We supply pillar and radial drilling machines with Morse 5 spindles, and our customers want a drill holder delivered with each one. We need a keyed drill chuck complete with its Morse taper mounting.

1. Volume is 3,000 sets a year. The maker is a precision machine shop whose milling machine has no rotary axis and no form cutters.
2. It holds straight shanks from 3 to 16 mm, with run-out at the shank of 0.15 mm at most.
3. It drives a 16 mm drill in mild steel: 25 N m of torque and 3 kN of feed.
4. It fits Morse 5 spindles to DIN 228 B: 44.399 mm at the gauge line, taper 1:19.002, 149.5 mm from there to the tang's end, tang 15.9 mm thick. The same set must also serve Morse 4 spindles: 31.267 mm, 1:19.254, 117.5 mm, tang 11.9 mm.
5. The chuck itself must fit the JT3 arbors in our stores: 20.60 mm at the large end, 18.95 mm at the small end, 30.96 mm long.
6. It is tightened with the K3 key that customers already own: pilot 7.94 mm, 12-tooth bevel pinion cut for a 36-tooth gear with a 56.4 mm large pitch circle. An operator puts up to 13 N m on the key.
7. The setting must hold with the key taken out.
8. It turns inside a guard that leaves 65 mm of diameter, and reaches no more than 145 mm beyond the spindle's gauge line with the jaws closed.
9. Going from 16 to 3 mm by hand takes no more than ten turns.
10. It works among steel chips and splashed cutting oil.
11. Our toolroom must be able to renew the worn parts with a 10 kN hand press, and take the set apart with drifts, punches or flat wedges.

# The design

**From the key to the drill**

The key's 12 teeth drive 36, so 13 N m on the key becomes about 40 N m on the chuck. That torque has to become grip on a 16 mm shank, where the cut asks for 25 N m.

I plan on three jaws sliding in converging bores, pushed by one threaded nut that bears on a plain thrust face. With friction of 0.1, the thread rubbing at 18.2 mm radius, the thrust face at 23.1 mm and a pitch of 3 mm, the nut pushes with 40 N m / (1.82 + 2.31 + 0.48 mm) = 8.7 kN. The journals take some of the torque, so I design for 2,700 N a jaw. Feed carried by the jaws adds 1,000 N to each.

**The angle of the jaws**

At 15 degrees each jaw grips with 2,700 / tan(15 + 5.7 degrees) = 7.1 kN. Three of them hold 3 × 7.1 kN × 8 mm × 0.15 = 26 N m on a 16 mm shank.

- At 20 degrees the same sum gives 20 N m, too little for the cut.
- At 10 degrees the jaws need 37 mm of axial travel from 16 to 3 mm, not 24. That adds about 12.6 mm at the tips and as much again behind for the tails. The reach grows from 130 to about 155 mm, over the limit.

So 15 degrees it is. The stops lie at 2.6 and 16.4 mm, 25.8 mm of axial travel apart.

**Plain thrust face or balls**

A ball race behind the nut would remove half the friction and nearly double the push. The jaws can't take that. At their first thread groove I estimate about 1,100 MPa in bending at full key torque, two thirds of yield, and this is still to be tested. Doubled, it would pass yield. The nut therefore bears directly on a ground wall of the body. The contact is about 515 mm², so 11.1 kN gives 22 MPa.

**A thread that stays put**

A 3 mm pitch covers 24.3 mm of travel in 8.1 turns; 2 mm would need 12. The lead angle is 1.5 degrees against a friction angle of 5.7, so the thread locks itself and needs no ratchet.

The thread is a buttress with a 4 degree load flank and 1.1 mm of engagement. At least three teeth of each jaw bear: 3 × 1.1 × 9.3 mm is about 30 mm², or 90 MPa at 2,700 N and about 120 with the feed.

The jaws are 10.96 mm rods in 11 mm bores. Their teeth are sunk below the rod's surface, so that the open tails clear the sleeve by about 0.2 mm at its 53.5 mm inner relief. Outside that come 1.6 mm of wall and 0.75 mm of flute, which makes the sleeve 58.2 mm across.

**Getting the nut round the jaws**

A whole ring can't be fitted. Its thread bore is about 32 mm at the front, while the jaw bores there reach out to 38.7 mm across and the nose round them is 43 mm. Threading the sleeve itself fails for the same reason. The nut is therefore two halves, closed round the jaws in a groove of the body and held by the sleeve pressed over them.

The fit is 0.09 mm tight on 50 mm, over 10 mm of length. At an estimated 36 MPa it carries 36 × π × 50 × 10 × 0.12 × 25 mm = 170 N m, and needs 6.8 kN to press off. This counts the butted halves as one ring, which has to be proved.

**Teeth for the key, and chips**

Three 8 mm keyholes lie between the jaws, 16 mm behind the nose face. The sleeve's 36 bevel teeth have their pitch cone's apex on the keyholes' axes. Gap roots have a 0.75 mm radius and the flanks are straight, so a small ball-nosed cutter can make them. The 18 flutes are plain indexed slots.

The sleeve runs with 0.06 mm of play on the diameter. An unbroken ring about 3 mm long overlaps the nose behind the teeth and keeps coarse chips out of that gap.

**Two spindles, one set**

Two separate JT3 arbors, one for each spindle, would mean driving the chuck off its taper at every change. Instead the chuck stays on a Morse 4 arbor, and an adapter takes that to Morse 5.

The adapter's slot must hold the arbor's tang and leave room for a drift, so it ends 133 mm behind the mouth. With the mouth at the gauge line, the slot would run into the adapter's own tang. The mouth therefore stands 21.5 mm out, and the adapter is 171 mm long.

A punch through a 10 mm hole in the body drives the arbor out. A slot across the collar gives flat wedges 7.6 mm between its floor and the arbor's shoulder. It could also take a driving tongue, which this arbor doesn't have.

**Making it at 3,000 a year**

- *Body:* 16MnCr5, turned, drilled, milled, case-hardened and ground. The walls over the jaw bores go down to 1.55 mm and need a tough core. The bores are drilled in the solid, before the groove and relief cross them. The ground JT3 socket then locates all other grinding.
- *Jaws:* 42CrMo4 rod with milled teeth and facets, hardened through, ground and blackened.
- *Nut:* 42CrMo4, turned and threaded as a ring, then split by wire along two vees that locate the halves. They stay a pair.
- *Sleeve:* 42CrMo4, turned from tube, milled, hardened, and its three bores ground in one holding.
- *Arbor and adapter:* C45, turned, milled, hardened and ground on their tapers.
- *Spare set:* three jaws and a nut, supplied as a service part. They are put together in a master body and sleeve, the lands are ground there as in a new chuck, and the nut is pressed out again.

Nothing is bought in. The key is the customer's own.

**Order of assembly**

Grease the thread and thrust faces. Slide the jaws in from the nose, in order, and level them. Close the nut halves round them, then press the sleeve on over the nose down to its shoulder. Tighten the jaws on spacers and grind the three lands as one 16 mm bore, true to the JT3 socket. Clean, grease again and check run-out. Wring the arbor into the body and seat it in the adapter, tang in slot.

**Check against the brief**

1. Volume: not costed, and not shown for 3,000 sets a year until the machining times are worked out. The sleeve's teeth and flutes need neither a rotary axis nor form cutters. Without a form cutter, the 0.25 mm root fillets of the jaws' thread need a very fine ball-nosed one; this is to be tested.
2. Capacity: met, 2.6 to 16.4 mm for the 3 to 16 asked. Run-out: to be tested; jaw play is 0.04 mm, and three taper joints add their own errors.
3. Cut: to be tested, with little in hand. Grip is 26 N m at friction 0.15 and 34 at 0.2. The shank must sit on the floor of the 30 mm throat, which then takes the feed. If it doesn't, torque and feed together ask for 4.3 kN of friction where 3.2 is available, and the drill slips. Nothing in the chuck ensures that seat, so this stays open: the grip must rise by about a third, which takes a harder push on stronger jaws. Neither is in the model yet.
4. Morse 5 and Morse 4: met, to the standard sizes: 44.399 mm, 1:19.002, 149.5 mm and a 15.9 mm tang; 31.267 mm, 1:19.254, 117.5 mm and 11.9 mm.
5. JT3: met on the taper, 20.60 mm at the large end in a socket 33 mm deep for the 30.96 mm. The collar reaches 6.3 mm past its large end with a 24 mm bore, so a stored arbor with a wider shoulder closer than that won't seat; this is to be checked, and the collar shortened if there are any.
6. Key: met on size, with 0.06 mm of clearance on the pilot. The press fit's 170 N m against 40 is to be tested.
7. Holding the setting: met at rest, by the lead angle of 1.5 degrees against 5.7 of friction; under vibration, to be tested.
8. Size: met, 58.2 mm across (limit 65) and 130.3 mm of reach with the jaws closed (limit 145).
9. Turns: met, 8.1 of the ten allowed.
10. Chips: to be tested. The sleeve's gap is 0.03 mm a side, but there are no seals and the throat is open to the jaw bores, so oil gets in and fine chips can.
11. Service: missed in part. Jaws and nut are renewed as a set. With unground lands the toolroom would need a grinder as well as its press, so the maker supplies the spare set with the lands ready ground. Whether it keeps within 0.15 mm of run-out in a used chuck is still to be tested; if it doesn't, the lands must be ground again in place. The body's jaw bores may need closer limits for it, which have to be worked out from that test and aren't in the model. Pressing off at 6.8 kN is to be tested. Drift, punch and flat wedges all have access; forked wedges don't fit the 1.3 mm between collar and shoulder.

One more weak spot is mine: a small drill held only by the jaw tips bends the jaws harder than the estimate above, and at full key torque could break one. Each set is therefore packed with a written instruction for the operator to put the shank in over the whole land. It only warns; nothing in the chuck prevents the mistake. Before release the jaws must be made thick enough at their first groove to stand full key torque at the tips, and that size has still to be worked out.

design.py (build123d, millimetres) builds the pieces and their assembly, and ends with product, the parts list, where each made piece names the folder of its shop programs. Its other words: bodies: what moves as one, the first standing still; joins: how the copies of a body hold; joints: a tree, each at 0 in the pose drawn; stops: copies that meet at the end of a range; couples: gears, screws, belts and cables; order: each copy with the way it comes from, and how far; show: about six seconds of the product at work; stands: false if it is held, hung or bolted down; mounted: what a wall, door or bench holds; part_of: the larger machine; yearly: how many are made in a year; spec: the ratings, loads, sizes and flows of such a product.

FILE: design.py
"""Keyed three-jaw drill chuck, 3 to 16 mm, on a JT3 to MT4 arbor in an MT4 to MT5 adapter.

Body, sleeve and nut: z runs back from the nose face. Arbor and adapter: z runs back from the adapter's mouth.
Outlines are lists of (radius, z); a third number is the radius of the arc that leads to that point.
"""
from math import atan, ceil, copysign, cos, degrees, floor, pi, radians, sin, sqrt, tan

from build123d import *


# Standard tapers: diameter at the gauge line, and its fall per mm
JT3_D, JT3_TAPER, JT3_LENGTH = 20.6, 0.05325, 30.96  # JT3 chuck taper
MT4_D, MT4_TAPER, MT4_LENGTH = 31.267, 1 / 19.254, 117.5  # Morse 4, DIN 228 B
MT5_D, MT5_TAPER, MT5_LENGTH = 44.399, 1 / 19.002, 149.5  # Morse 5, DIN 228 B
WRING = 0.02  # a seated taper is this much tight in its socket
CHAMFER, LEAD_IN, FILLET, EDGE = 0.5, 1.2, 0.6, 0.4

# Jaws
JAWS, JAW_D, JAW_ANGLE = 3, 11, 15
JAW_CIRCLE = 6.2  # radius at which the jaw bores leave the nose face
JAW_PLAY, JAW_LENGTH = 0.04, 64.5
GRIP_SHUT, GRIP_OPEN = 2.6, 16.4  # between the lands at the two stops
OUT_SHUT, OUT_NOW = 24.3, 11.7  # the tips stand this far out of the nose
BITE_D = 16  # the three lands are ground to this bore in the assembled chuck, true to its JT3 socket
SLOPE, COS = tan(radians(JAW_ANGLE)), cos(radians(JAW_ANGLE))
JAW_R = (JAW_D - JAW_PLAY) / 2
SPREAD = (GRIP_OPEN - GRIP_SHUT) / 2
OUT_OPEN = OUT_SHUT - SPREAD / SLOPE

# Conical right-hand buttress thread, of one form on jaws and nut: a steep load flank, a round root and a back flank at 45 degrees
PITCH, LOAD_FLANK, ADDENDUM, DEDENDUM, ROOT_W, ROOT_FILLET = 3, 4, 0.55, 0.8, 0.4, 0.25
PITCH_OFFSET = 3  # from a jaw's axis out to the pitch cone: sunk so deep, the last tooth clears the sleeve at full height
GROOVE_ARC = 16.5  # pitch radius of the jaws' teeth, just under the nut's smallest
BACKLASH = 2 * (ROOT_W + DEDENDUM) - PITCH * (1 - SLOPE)

# Split nut
NUT_D, NUT_FRONT, NUT_REAR, NUT_CHAMFER, THREAD_CHAMFER = 50, 28, 41, 1.8, 2
NUT_PRESS, NUT_PLAY = 0.09, 0.2  # tight in the sleeve; end play in the groove
NUT_TURN = 90
KERF, VEE_AT, VEE_HIGH, VEE_ANGLE = 0.3, 22, 1, 20  # split by wire along two vees, which locate the halves as a crack's faces would
FIRST_GROOVE = NUT_FRONT - CHAMFER - (OUT_SHUT - OUT_OPEN)  # where a shut jaw's plain shank ends, inside the nose

# Body
BODY_LENGTH, FACE_D, NOSE_D, NOSE_CONE = 79.2, 28, 43, 7.5
FLANGE_D, FLANGE_REAR, COLLAR_D, COLLAR_FRONT, COLLAR_CHAMFER = 51, 69.3, 41, 72.3, 0.8
DRIVE_SLOT_W, DRIVE_SLOT_DEPTH, DRIVE_SLOT_R = 19.5, 6.3, 0.5
KEY_D, KEY_Z, KEY_SINK = 8, 16, 9.2  # for the 7.94 pilot of a K3 key
KEY_DEPTH = 8
THROAT_D, THROAT_DEPTH = 16.5, 30
KNOCK_OUT_D = 10  # for the punch that drives the arbor out, bearing on the face round its centre hole
GROOVE_D, GROOVE_FLAT = 31, 4  # floor of the nut's groove at its front
RELIEF_D, RELIEF_FRONT = 30, 45  # room for the jaw tails
SOCKET_DRILL, SOCKET_DEPTH, COLLAR_BORE = 19, 33, 24
CARBIDE_POINT, HSS_POINT = 140, 118
GROOVE_FRONT = NUT_FRONT - NUT_PLAY
SOCKET_MOUTH = BODY_LENGTH - DRIVE_SLOT_DEPTH
RELIEF_REAR = (JAW_LENGTH + (JAW_R - CHAMFER) * SLOPE) * COS - OUT_OPEN  # the tails stop here

# Sleeve
SLEEVE_D, BAND_D, SLEEVE_REAR, SLEEVE_CHAMFER = 58.2, 56.4, 68.5, 0.8
FLUTES, FLUTE_W, FLUTE_DEPTH, FLUTE_FRONT, FLUTE_REAR = 18, 3, 0.75, 29.4, 67
TEETH, KEY_TEETH, PRESSURE_ANGLE = 36, 12, 20  # full-depth bevel teeth for a K3 key; a pinion of 11 runs in them too
ROOT_R, KEY_BACKLASH = 0.75, 0.3
PITCH_CONE = degrees(atan(KEY_TEETH / TEETH))  # its apex lies on the keyholes' axes
FACE_CONE = PITCH_CONE - degrees(atan(2 / TEETH * cos(radians(PITCH_CONE))))
SLEEVE_PLAY, SEAT_R = 0.06, 1.2  # on the ground nose, land and flange; corner of the nut's seat
NOSE_BORE, FLANGE_BORE = NOSE_D + SLEEVE_PLAY, FLANGE_D + SLEEVE_PLAY
TAIL_ROOM_D, TAIL_ROOM_FRONT, TAIL_ROOM_REAR, RAMP = 53.5, 57, 63.5, 2

# Adapter and arbor. A tang is (shoulder, diameter, thickness, root radius, radius of its domed end).
ADAPTER_Z, ADAPTER_LENGTH, ADAPTER_CHAMFER, MOUTH_BEVEL = 84.5, 171, 1.2, 2.5
ADAPTER_TANG = (144, 35.7, 15.9, 10, 65)
DRIFT_W, DRIFT_FRONT, DRIFT_REAR = 12.2, 94.5, 133
MT4_DRILL, MT4_DEPTH = 26.5, 107
ARBOR_PROUD = 4  # its shoulder fills the gap to the collar but for the room that the JT3 taper needs to draw home
ARBOR_TANG = (93, 24.5, 11.9, 8, 45)
NECK_D, NECK_LENGTH, NECK_R, NOSE_CHAMFER = 19.6, 3, 1, 1  # both ends of the arbor's JT3 taper
CENTRE_D, PILOT_D, PILOT_DEPTH = 5.3, 2.5, 4.5  # centre holes DIN 332 A 2.5 x 5.3
END_FLAT_D, TANG_STUB = 8, 0.5
MT5_GAUGE = ADAPTER_LENGTH - MT5_LENGTH
JT3_GAUGE = SOCKET_MOUTH - ADAPTER_Z
ARBOR_FRONT = JT3_GAUGE - JT3_LENGTH


def jt3(depth, over=0.0):
    """Radius of the chuck taper at a depth below its gauge line."""
    return (JT3_D + over - JT3_TAPER * depth) / 2


def mt4(z, over=0.0):
    return (MT4_D + over - MT4_TAPER * z) / 2


def mt5(z):
    return (MT5_D - MT5_TAPER * (z - MT5_GAUGE)) / 2


def pitch_r(z):
    """Radius of the thread's pitch cone."""
    return JAW_CIRCLE + z * SLOPE + PITCH_OFFSET


def point(d, angle):
    """Length of a drill's point."""
    return d / 2 / tan(radians(angle / 2))


def rounded(a, corner, b, radius=FILLET):
    """The two points of an outline that round the corner between a and b."""
    u, v = [(Vector(p) - Vector(corner)).normalized() for p in (a, b)]
    first, second = [Vector(corner) + way * radius / tan(radians(u.get_angle(v) / 2)) for way in (u, v)]
    return [(first.X, first.Y), (second.X, second.Y, copysign(radius, u.cross(v).Z))]


def cone_z(r, angle):
    """Height of a cone of the sleeve's bevel teeth."""
    return KEY_Z + r * tan(radians(angle))


def tang_outline(tang, end):
    """From the tang's shoulder over its domed end."""
    shoulder, d, _, _, dome = tang
    sag = sqrt(dome**2 - (END_FLAT_D / 2) ** 2) - sqrt(dome**2 - (d / 2) ** 2)
    return [(d / 2, shoulder), (d / 2, end - sag), (END_FLAT_D / 2, end, -dome)]


def centre_hole(z, way):
    return [(CENTRE_D / 2, z), (PILOT_D / 2, z + way * point(CENTRE_D - PILOT_D, 60)), (PILOT_D / 2, z + way * PILOT_DEPTH),
            (0, z + way * (PILOT_DEPTH + point(PILOT_D, HSS_POINT)))]


def buttress(r, z, way, mouth):
    """Load flank and root of a thread groove, from so far beyond its pitch point (r, z). way is 1 in a jaw and -1 in the nut."""
    top, corner = [(r + way * high, z - way * high * tan(radians(LOAD_FLANK))) for high in (mouth, -DEDENDUM)]
    heel = (corner[0], z + way * ROOT_W)
    return [top, *rounded(top, corner, heel, ROOT_FILLET), heel]


def jaw_seat(out):
    """Where a jaw lies in the bore on +x when its tip stands so far out of the nose."""
    return Location((JAW_CIRCLE - out * SLOPE, 0, -out), (0, JAW_ANGLE, 0))


def section(outline):
    """An outline as a face in a plane through z."""
    with BuildSketch(Plane.XZ) as sketch:
        with BuildLine():
            for a, b in zip(outline, outline[1:] + outline[:1]):
                if len(b) > 2:
                    RadiusArc(a[:2], b[:2], b[2])
                else:
                    Line(a[:2], b)
        make_face()
    return sketch.sketch


def turned(outline):
    """The solid that an outline sweeps about z."""
    with BuildPart() as part:
        revolve(section(outline), Axis.Z)
    return part.part


def tang_cheeks(tang):
    """What is milled away on both sides of a tang."""
    shoulder, d, thick, root, _ = tang
    with BuildPart() as cheeks:
        with BuildSketch(Plane.YZ):
            with Locations(*[(side * (thick / 2 + d), shoulder + TANG_STUB + d) for side in (1, -1)]):
                RectangleRounded(2 * d, 2 * d, root)
        extrude(amount=d, both=True)
    return cheeks.part


BODY_NOSE = [(FACE_D / 2, 0), (NOSE_D / 2, NOSE_CONE), (NOSE_D / 2, GROOVE_FRONT)]
GROOVE_KNEE = (GROOVE_D / 2, GROOVE_FRONT + GROOVE_FLAT)
THRUST_ROOT, THRUST_RIM = (GROOVE_D / 2 + (NUT_REAR - GROOVE_KNEE[1]) * SLOPE, NUT_REAR), (FLANGE_D / 2 - CHAMFER, NUT_REAR)
BODY_GROOVE = [*rounded(BODY_NOSE[-1], (GROOVE_D / 2, GROOVE_FRONT), GROOVE_KNEE), GROOVE_KNEE,
               *rounded(GROOVE_KNEE, THRUST_ROOT, THRUST_RIM), THRUST_RIM, (FLANGE_D / 2, NUT_REAR + CHAMFER)]
RELIEF = [(FLANGE_D / 2, RELIEF_FRONT), (RELIEF_D / 2, RELIEF_FRONT), (RELIEF_D / 2, RELIEF_REAR), (FLANGE_D / 2 - CHAMFER, RELIEF_REAR)]
BODY_RELIEF = [RELIEF[0], *rounded(*RELIEF[:3]), *rounded(*RELIEF[1:]), RELIEF[3], (FLANGE_D / 2, RELIEF_REAR + CHAMFER)]
BODY_COLLAR = [(FLANGE_D / 2, FLANGE_REAR), (COLLAR_D / 2, COLLAR_FRONT), (COLLAR_D / 2, BODY_LENGTH - COLLAR_CHAMFER),
               (COLLAR_D / 2 - COLLAR_CHAMFER, BODY_LENGTH)]
JT3_RUN_OUT = (JT3_D - SOCKET_DRILL) / JT3_TAPER
BODY_SOCKET = [(COLLAR_BORE / 2, BODY_LENGTH), (COLLAR_BORE / 2, SOCKET_MOUTH + FILLET),
               (COLLAR_BORE / 2 - FILLET, SOCKET_MOUTH, FILLET), (jt3(0) + CHAMFER, SOCKET_MOUTH),
               (jt3(CHAMFER), SOCKET_MOUTH - CHAMFER), (SOCKET_DRILL / 2, SOCKET_MOUTH - JT3_RUN_OUT)]
BODY_THROAT = [(KNOCK_OUT_D / 2, THROAT_DEPTH), (THROAT_D / 2 - FILLET, THROAT_DEPTH), (THROAT_D / 2, THROAT_DEPTH - FILLET, FILLET), (THROAT_D / 2, 0)]
JAW_BORE_DEPTH = (RELIEF_D / 2 - JAW_CIRCLE + JAW_D / 2 * COS) / (SLOPE * COS) + 1  # to where it has left the relief's floor


def make_body():
    bottom = SOCKET_MOUTH - SOCKET_DEPTH
    drilled = [(SOCKET_DRILL / 2, bottom), (KNOCK_OUT_D / 2, bottom - point(SOCKET_DRILL - KNOCK_OUT_D, CARBIDE_POINT))]
    keyhole = turned([(0, 0), (KEY_SINK / 2, 0), (KEY_D / 2, (KEY_SINK - KEY_D) / 2), (KEY_D / 2, KEY_DEPTH), (0, KEY_DEPTH + point(KEY_D, HSS_POINT))])
    with BuildPart() as body:
        add(turned(BODY_NOSE + BODY_GROOVE + BODY_RELIEF + BODY_COLLAR + BODY_SOCKET + drilled + BODY_THROAT))
        with PolarLocations(0, JAWS), Locations(jaw_seat(0) * Pos(Z=JAW_BORE_DEPTH)):  # jaw bores
            Cylinder(JAW_D / 2, JAW_BORE_DEPTH + JAW_D, align=(Align.CENTER, Align.CENTER, Align.MAX), mode=Mode.SUBTRACT)
        with PolarLocations(NOSE_D / 2, JAWS, 180 / JAWS), Locations(Location((0, 0, KEY_Z), (0, -90, 0))):  # keyholes
            add(keyhole, mode=Mode.SUBTRACT)
        with BuildSketch(Plane.YZ), Locations((0, BODY_LENGTH)):  # drive slot, which this arbor leaves unused
            RectangleRounded(DRIVE_SLOT_W, 2 * DRIVE_SLOT_DEPTH, DRIVE_SLOT_R)
        extrude(amount=COLLAR_D, both=True, mode=Mode.SUBTRACT)
    return body.part


FACET_ANGLE = 180 / JAWS
LEAD_ANGLE = degrees(atan(PITCH / (2 * pi * pitch_r((NUT_FRONT + NUT_REAR - THREAD_CHAMFER) / 2))))
CREST = PITCH * SLOPE + ADDENDUM  # of the tooth behind a jaw's groove, over the groove's pitch point


def jaw_grooves(number):
    """Pitch point of each groove of a shut jaw, and how much of the groove the plain shank leaves out. Each jaw's lie a third of a pitch behind the last one's."""
    heights = [FIRST_GROOVE + (k + (number - 1) / JAWS) * PITCH for k in range(-1, int(JAW_LENGTH / PITCH))]
    return [(Location((pitch_r(z), 0, z), (LEAD_ANGLE, 0, 0)), max(FIRST_GROOVE - z, 0))
            for z in heights if FIRST_GROOVE - PITCH + ROOT_W < z < JAW_LENGTH * COS - OUT_SHUT]


def jaw_groove(left_out):
    """A groove and the room over the crest behind it, about the groove's pitch point."""
    crest, behind = GROOVE_ARC + CREST, PITCH + ROOT_W
    outline = buttress(GROOVE_ARC + left_out, left_out, 1, JAW_R)
    outline += [(crest, ROOT_W + DEDENDUM + CREST), (crest, behind), (outline[0][0], behind)]
    return Location((-GROOVE_ARC, 0, 0), (0, 0, 180)) * turned(outline)


def make_jaw(number):
    """z runs along the rod from its tip. Land, facets and teeth are cut about the axis of the shut chuck."""
    chuck, flare = jaw_seat(OUT_SHUT).inverse(), JAW_D * tan(radians(FACET_ANGLE))
    grooves = [chuck * place * jaw_groove(left_out) for place, left_out in jaw_grooves(number)]
    with BuildPart() as jaw:
        Cylinder(JAW_R, JAW_LENGTH, align=(Align.CENTER, Align.CENTER, Align.MIN))
        chamfer(jaw.edges().filter_by(GeomType.CIRCLE).sort_by(Axis.Z)[-1], CHAMFER)
        with BuildSketch(Plane(chuck).offset(-OUT_SHUT)):  # tip, facets and the hollow gripping land
            Polygon((0, 0), (JAW_D, -flare), (SLEEVE_D, 0), (JAW_D, flare), align=None)
            with Locations(((GRIP_SHUT - BITE_D) / 2, 0)):
                Circle(BITE_D / 2, mode=Mode.SUBTRACT)
        extrude(amount=JAW_LENGTH + JAW_R, mode=Mode.INTERSECT)
        for groove in grooves:
            add(groove, mode=Mode.SUBTRACT)
    return jaw.part


def ring_r(z):
    """Pitch radius of the nut before it is split. Closed up, the halves keep it only at their joints, which relieves the thread's cut ends."""
    return pitch_r(z) + KERF / 2


NUT_R = (NUT_D + NUT_PRESS) / 2
RING_R = NUT_R + KERF / 2 + 0.1  # the ring as turned, before it is split and ground
NUT_OUTSIDE = [(RING_R - NUT_CHAMFER, NUT_FRONT), (RING_R, NUT_FRONT + NUT_CHAMFER), (RING_R, NUT_REAR)]
NUT_BORE = [(ring_r(NUT_REAR - THREAD_CHAMFER) - ADDENDUM + THREAD_CHAMFER, NUT_REAR),
            *[(ring_r(z) - ADDENDUM, z) for z in (NUT_REAR - THREAD_CHAMFER, NUT_FRONT)]]
NUT_JOINT = [(x, VEE_HIGH - abs(x - VEE_AT) * tan(radians(VEE_ANGLE))) for x in (GROOVE_D / 2, VEE_AT, RING_R + CHAMFER)]
NUT_PHASE = FIRST_GROOVE + OUT_SHUT - OUT_NOW + BACKLASH / 2 + PITCH * NUT_TURN / 360  # the nut's load flank crosses its +x here
THREAD_START = NUT_PHASE + floor((NUT_FRONT - NUT_PHASE) / PITCH) * PITCH
THREAD_TURNS = ceil((NUT_REAR + ROOT_W - THREAD_START) / PITCH)


def nut_groove(start, angle):
    """A stretch of the nut's groove, from and through an angle."""
    z = THREAD_START + start / 360 * PITCH
    profile = section(buttress(ring_r(z), z, -1, CREST) + [(ring_r(z) - CREST, z - ROOT_W - DEDENDUM - CREST)])
    with BuildPart() as groove:
        with BuildLine() as helix:
            Helix(PITCH / COS, angle / 360 * PITCH, ring_r(z), (0, 0, z), cone_angle=JAW_ANGLE)
        sweep(profile, helix.line, is_frenet=True)
    return groove.part.rotate(Axis.Z, start)


def make_nut_half(side):
    """The half on +y (1) or -y (-1), closed up by half the kerf and ground to the sleeve's seat."""
    closed = Pos(Y=-side * KERF / 2)
    joint, past = 0 if side > 0 else 180, 10  # each stretch of groove runs a little past both joint faces
    grooves = [closed * nut_groove(360 * k + joint - past, 180 + 2 * past) for k in range(THREAD_TURNS)]
    with BuildPart() as half:
        add(closed * turned(NUT_OUTSIDE + NUT_BORE))
        with BuildSketch():
            Polygon(*[(-x, y) for x, y in NUT_JOINT[::-1]], *NUT_JOINT, (NUT_D, side * NUT_D), (-NUT_D, side * NUT_D), align=None)
            Circle(NUT_R, mode=Mode.INTERSECT)
        extrude(amount=BODY_LENGTH, both=True, mode=Mode.INTERSECT)
        add(grooves, mode=Mode.SUBTRACT)
    return half.part


TOOTH_TIP = cone_z(BAND_D / 2 - EDGE, FACE_CONE)
SLEEVE_OUTSIDE = [(NOSE_BORE / 2, cone_z(NOSE_BORE / 2, FACE_CONE)), (BAND_D / 2 - EDGE, TOOTH_TIP), (BAND_D / 2, TOOTH_TIP + CHAMFER), (BAND_D / 2, FLUTE_FRONT),
                  (SLEEVE_D / 2 - EDGE, FLUTE_FRONT), (SLEEVE_D / 2, FLUTE_FRONT + EDGE), (SLEEVE_D / 2, FLUTE_REAR - EDGE), (SLEEVE_D / 2 - EDGE, FLUTE_REAR),
                  (BAND_D / 2, FLUTE_REAR), (BAND_D / 2, SLEEVE_REAR - SLEEVE_CHAMFER), (BAND_D / 2 - SLEEVE_CHAMFER, SLEEVE_REAR)]
SLEEVE_MOUTH = [(FLANGE_BORE / 2 + FILLET, SLEEVE_REAR), (FLANGE_BORE / 2, SLEEVE_REAR - LEAD_IN)]
TAIL_ROOM = [(FLANGE_BORE / 2, TAIL_ROOM_REAR + RAMP), (TAIL_ROOM_D / 2, TAIL_ROOM_REAR), (TAIL_ROOM_D / 2, TAIL_ROOM_FRONT), (FLANGE_BORE / 2, TAIL_ROOM_FRONT - RAMP)]
NUT_SEAT = [(FLANGE_BORE / 2, NUT_REAR), (NUT_D / 2, NUT_REAR - LEAD_IN), (NUT_D / 2, NUT_FRONT + SEAT_R), (NUT_D / 2 - SEAT_R, NUT_FRONT, SEAT_R),
            (NOSE_BORE / 2 + EDGE, NUT_FRONT), (NOSE_BORE / 2, NUT_FRONT - EDGE)]
GAP_TOP = 2  # over the pitch cone, clear of the teeth's tips


def gap_plane(r):
    """Square to the pitch cone at this radius; y points out of the gap."""
    return Plane((r, 0, cone_z(r, PITCH_CONE)), x_dir=(0, -1, 0), z_dir=(cos(radians(PITCH_CONE)), 0, sin(radians(PITCH_CONE))))


def root_centre(r):
    """Height of the root's centre over the pitch cone, where the gap is half the pitch at this radius wide, and the backlash more."""
    width = pi * r / TEETH + KEY_BACKLASH
    return (ROOT_R - width / 2 * cos(radians(PRESSURE_ANGLE))) / sin(radians(PRESSURE_ANGLE))


def make_sleeve():
    flank = radians(PRESSURE_ANGLE)
    with BuildPart() as gap:  # it widens and deepens outward as the key's teeth do; straight flanks
        for r in (NOSE_D / 2 - 1, SLEEVE_D / 2 + 1):
            x, y = ROOT_R * cos(flank), root_centre(r) - ROOT_R * sin(flank)
            top = x + (GAP_TOP - y) * tan(flank)
            with BuildSketch(gap_plane(r)):
                with BuildLine():
                    ThreePointArc((-x, y), (0, root_centre(r) - ROOT_R), (x, y))
                    Polyline((x, y), (top, GAP_TOP), (-top, GAP_TOP), (-x, y))
                make_face()
        loft(ruled=True)
    with BuildPart() as sleeve:
        add(turned(SLEEVE_OUTSIDE + SLEEVE_MOUTH + TAIL_ROOM + NUT_SEAT))
        with BuildSketch(Plane.XY.offset(FLUTE_FRONT)):  # flutes
            with PolarLocations(SLEEVE_D / 2, FLUTES):
                Rectangle(2 * FLUTE_DEPTH, FLUTE_W)
        extrude(amount=FLUTE_REAR - FLUTE_FRONT, mode=Mode.SUBTRACT)
        with PolarLocations(0, TEETH):
            add(gap.part, mode=Mode.SUBTRACT)
    return sleeve.part


NECK_FRONT = -ARBOR_PROUD - NECK_LENGTH
ARBOR_NOSE = [(jt3(JT3_LENGTH, WRING) - NOSE_CHAMFER, ARBOR_FRONT), (jt3(JT3_LENGTH - NOSE_CHAMFER, WRING), ARBOR_FRONT + NOSE_CHAMFER),
              (jt3(JT3_GAUGE - NECK_FRONT + LEAD_IN, WRING), NECK_FRONT - LEAD_IN), (NECK_D / 2, NECK_FRONT),
              (NECK_D / 2, -ARBOR_PROUD - NECK_R), (NECK_D / 2 + NECK_R, -ARBOR_PROUD, NECK_R)]
ARBOR_SHANK = [(mt4(-ARBOR_PROUD, WRING) - CHAMFER, -ARBOR_PROUD), (mt4(CHAMFER - ARBOR_PROUD, WRING), CHAMFER - ARBOR_PROUD),
               (mt4(ARBOR_TANG[0] - CHAMFER, WRING), ARBOR_TANG[0] - CHAMFER), (mt4(ARBOR_TANG[0], WRING) - CHAMFER, ARBOR_TANG[0])]


def make_arbor():
    with BuildPart() as arbor:
        add(turned(centre_hole(ARBOR_FRONT, 1)[::-1] + ARBOR_NOSE + ARBOR_SHANK + tang_outline(ARBOR_TANG, MT4_LENGTH) + centre_hole(MT4_LENGTH, -1)))
        add(tang_cheeks(ARBOR_TANG), mode=Mode.SUBTRACT)
    return arbor.part


MT4_RUN_OUT = (MT4_D - MT4_DRILL) / MT4_TAPER
ADAPTER_SOCKET = [(mt4(0) + CHAMFER, 0), (mt4(CHAMFER), CHAMFER), (MT4_DRILL / 2, MT4_RUN_OUT)]
ADAPTER_SHANK = [(mt5(0) - ADAPTER_CHAMFER, 0), (mt5(MOUTH_BEVEL), MOUTH_BEVEL),
                 (mt5(ADAPTER_TANG[0] - ADAPTER_CHAMFER), ADAPTER_TANG[0] - ADAPTER_CHAMFER), (ADAPTER_TANG[1] / 2 + CHAMFER, ADAPTER_TANG[0])]


def make_adapter():
    with BuildPart() as adapter:
        add(turned([(0, MT4_DEPTH), (MT4_DRILL / 2, MT4_DEPTH)] + ADAPTER_SOCKET[::-1] + ADAPTER_SHANK
                   + tang_outline(ADAPTER_TANG, ADAPTER_LENGTH) + centre_hole(ADAPTER_LENGTH, -1)))
        add(tang_cheeks(ADAPTER_TANG), mode=Mode.SUBTRACT)
        with BuildSketch(Plane.YZ):  # drift slot, which takes the arbor's tang
            with Locations((0, (DRIFT_FRONT + DRIFT_REAR) / 2)):
                SlotOverall(DRIFT_REAR - DRIFT_FRONT, DRIFT_W, rotation=90)
        extrude(amount=MT5_D, both=True, mode=Mode.SUBTRACT)
    return adapter.part


HEEL_R, HEEL_Z = ADAPTER_SHANK[2]
LEAN = atan((SLEEVE_D / 2 - HEEL_R) / (ADAPTER_Z + HEEL_Z - FLUTE_REAR + EDGE))
BACK = Vector(cos(LEAN), 0, -sin(LEAN))
CHUCK = Plane((0, 0, SLEEVE_D / 2 * cos(LEAN) + (FLUTE_REAR - EDGE) * sin(LEAN)), x_dir=(0, 1, 0), z_dir=BACK).location
NUT, SHANK = CHUCK * Rot(Z=NUT_TURN), CHUCK * Pos(Z=ADAPTER_Z)
SEATS = [CHUCK * Rot(Z=k * 360 / JAWS) * jaw_seat(OUT_NOW) for k in range(JAWS)]

if __name__ == "__main__":
    assembly = Compound(children=[
        CHUCK * make_body(),  # Body-1
        SEATS[0] * make_jaw(1),  # Jaw 1-1
        SEATS[1] * make_jaw(2),  # Jaw 2-1
        SEATS[2] * make_jaw(3),  # Jaw 3-1
        NUT * make_nut_half(1),  # Nut half A-1
        NUT * make_nut_half(-1),  # Nut half B-1
        CHUCK * make_sleeve(),  # Sleeve-1
        SHANK * make_arbor(),  # Arbor-1
        SHANK * make_adapter(),  # Adapter-1
    ])

TO_OPEN, TO_SHUT = OUT_OPEN - OUT_NOW, OUT_SHUT - OUT_NOW
TURN_OPEN, TURN_SHUT = TO_OPEN / PITCH * 360, TO_SHUT / PITCH * 360
FORWARD = [-Plane(seat).z_dir for seat in SEATS]
ASIDE = Plane(NUT).y_dir
NUMBERS = range(1, JAWS + 1)
JAW_TRAVEL = (OUT_SHUT - OUT_OPEN) / COS
KEY_TORQUE, JAW_PUSH, JAW_FEED = 40, 2700, 1000  # N m on the sleeve from a hand's full force on the key; N on each jaw from that, and from a 16 mm drill's feed

product = {
    "name": "Keyed drill chuck on a Morse taper arbor and adapter",
    "yearly": 3000,
    "part_of": "drill press",
    "stands": False, "mounted": ["Adapter-1"],
    "pieces": {
        "Body": {"folder": "body", "material": "case-hardening steel 16MnCr5", "finish": "steel"},
        **{f"Jaw {n}": {"folder": f"jaw_{n}", "material": "alloy steel 42CrMo4", "finish": "blackened steel"} for n in NUMBERS},
        "Nut half A": {"folder": "nut_half_a", "material": "alloy steel 42CrMo4", "finish": "steel"},
        "Nut half B": {"folder": "nut_half_b", "material": "alloy steel 42CrMo4", "finish": "steel"},
        "Sleeve": {"folder": "sleeve", "material": "alloy steel 42CrMo4", "finish": "steel"},
        "Arbor": {"folder": "arbor", "material": "steel C45", "finish": "blackened steel"},
        "Adapter": {"folder": "adapter", "material": "steel C45", "finish": "steel"},
    },
    "bodies": {"frame": ["Body-1", "Arbor-1", "Adapter-1"], "sleeve": ["Sleeve-1", "Nut half A-1", "Nut half B-1"],
               **{f"jaw {n}": [f"Jaw {n}-1"] for n in NUMBERS}},
    "joins": [["Arbor-1", "Body-1", "press"], ["Arbor-1", "Adapter-1", "press"],  # self-holding tapers, tapped home and driven out again
              ["Nut half A-1", "Sleeve-1", "press"], ["Nut half B-1", "Sleeve-1", "press"]],  # one press fit round the butted pair
    # The thread locks itself, and so keeps the setting; its flanks also keep the jaws from rolling.
    "joints": [{"name": "tighten", "type": "hinge", "on": "frame", "moves": "sleeve", "at": (CHUCK * Pos(Z=NUT_REAR)).position, "axis": BACK,
                "range": [TURN_OPEN, TURN_SHUT]},
               *[{"name": f"jaw {n}", "type": "slide", "on": "frame", "moves": f"jaw {n}", "at": (SEATS[n - 1] * Pos(Z=JAW_LENGTH / 2)).position,
                  "axis": FORWARD[n - 1], "range": [TO_OPEN / COS, TO_SHUT / COS]} for n in NUMBERS]],
    # Each jaw runs in both halves of the nut in turn; the half named is the one that it starts in
    "couples": [{"follows": f"jaw {n}", "drive": "tighten", "ratio": PITCH / COS / 360, "between": [f"Jaw {n}-1", f"Nut half {half}-1"]}
                for n, half in zip(NUMBERS, "BAA")],
    "stops": [{"joint": "tighten", "at": TURN_OPEN, "between": ["Jaw 1-1", "Body-1"]},
              {"joint": "jaw 1", "at": TO_SHUT / COS, "between": ["Jaw 1-1", "Jaw 2-1"]}],
    "order": [{"put": ["Body-1"]},
              *[{"put": [f"Jaw {n}-1"], "from": FORWARD[n - 1], "travel": JAW_LENGTH} for n in NUMBERS],
              {"put": ["Nut half A-1"], "from": ASIDE, "travel": NUT_D},
              {"put": ["Nut half B-1"], "from": -ASIDE, "travel": NUT_D},
              {"put": ["Sleeve-1"], "from": -BACK, "travel": SLEEVE_REAR + OUT_SHUT},
              {"put": ["Arbor-1"], "from": BACK, "travel": JT3_LENGTH + 2 * DRIVE_SLOT_DEPTH},  # once the bite is ground and the run-out checked
              {"put": ["Adapter-1"], "from": BACK, "travel": MT4_LENGTH + ARBOR_PROUD}],
    "show": [{"move": {"tighten": TURN_SHUT}, "seconds": 2}, {"move": {"tighten": TURN_OPEN}, "seconds": 3}, {"move": {"tighten": 0}, "seconds": 1.5}],
    "spec": {"mates": [["Adapter-1", "MT5 shank", (SHANK * Pos(Z=MT5_GAUGE)).position, -BACK],
                       ["Adapter-1", "MT4 socket", SHANK.position, -BACK], ["Arbor-1", "MT4 shank", SHANK.position, -BACK]],
             # The hand runs the jaws up; the K3 key, a loose accessory, then tightens them
             "work": [{"drive": "tighten", "by": "hand", "out": "jaw 1", "travel": JAW_TRAVEL, "newtons": 200},
                      {"drive": "tighten", "by": "hand", "rated": KEY_TORQUE * 1000, "out": "jaw 1", "travel": JAW_TRAVEL, "newtons": JAW_PUSH}],
             "loads": [{"joint": "tighten", "newton_metres": KEY_TORQUE},
                       *[{"on": f"Jaw {n}-1", "newtons": JAW_PUSH + JAW_FEED, "way": BACK} for n in NUMBERS]],
             "size": [267, SLEEVE_D, None], "grams": 2700},
}
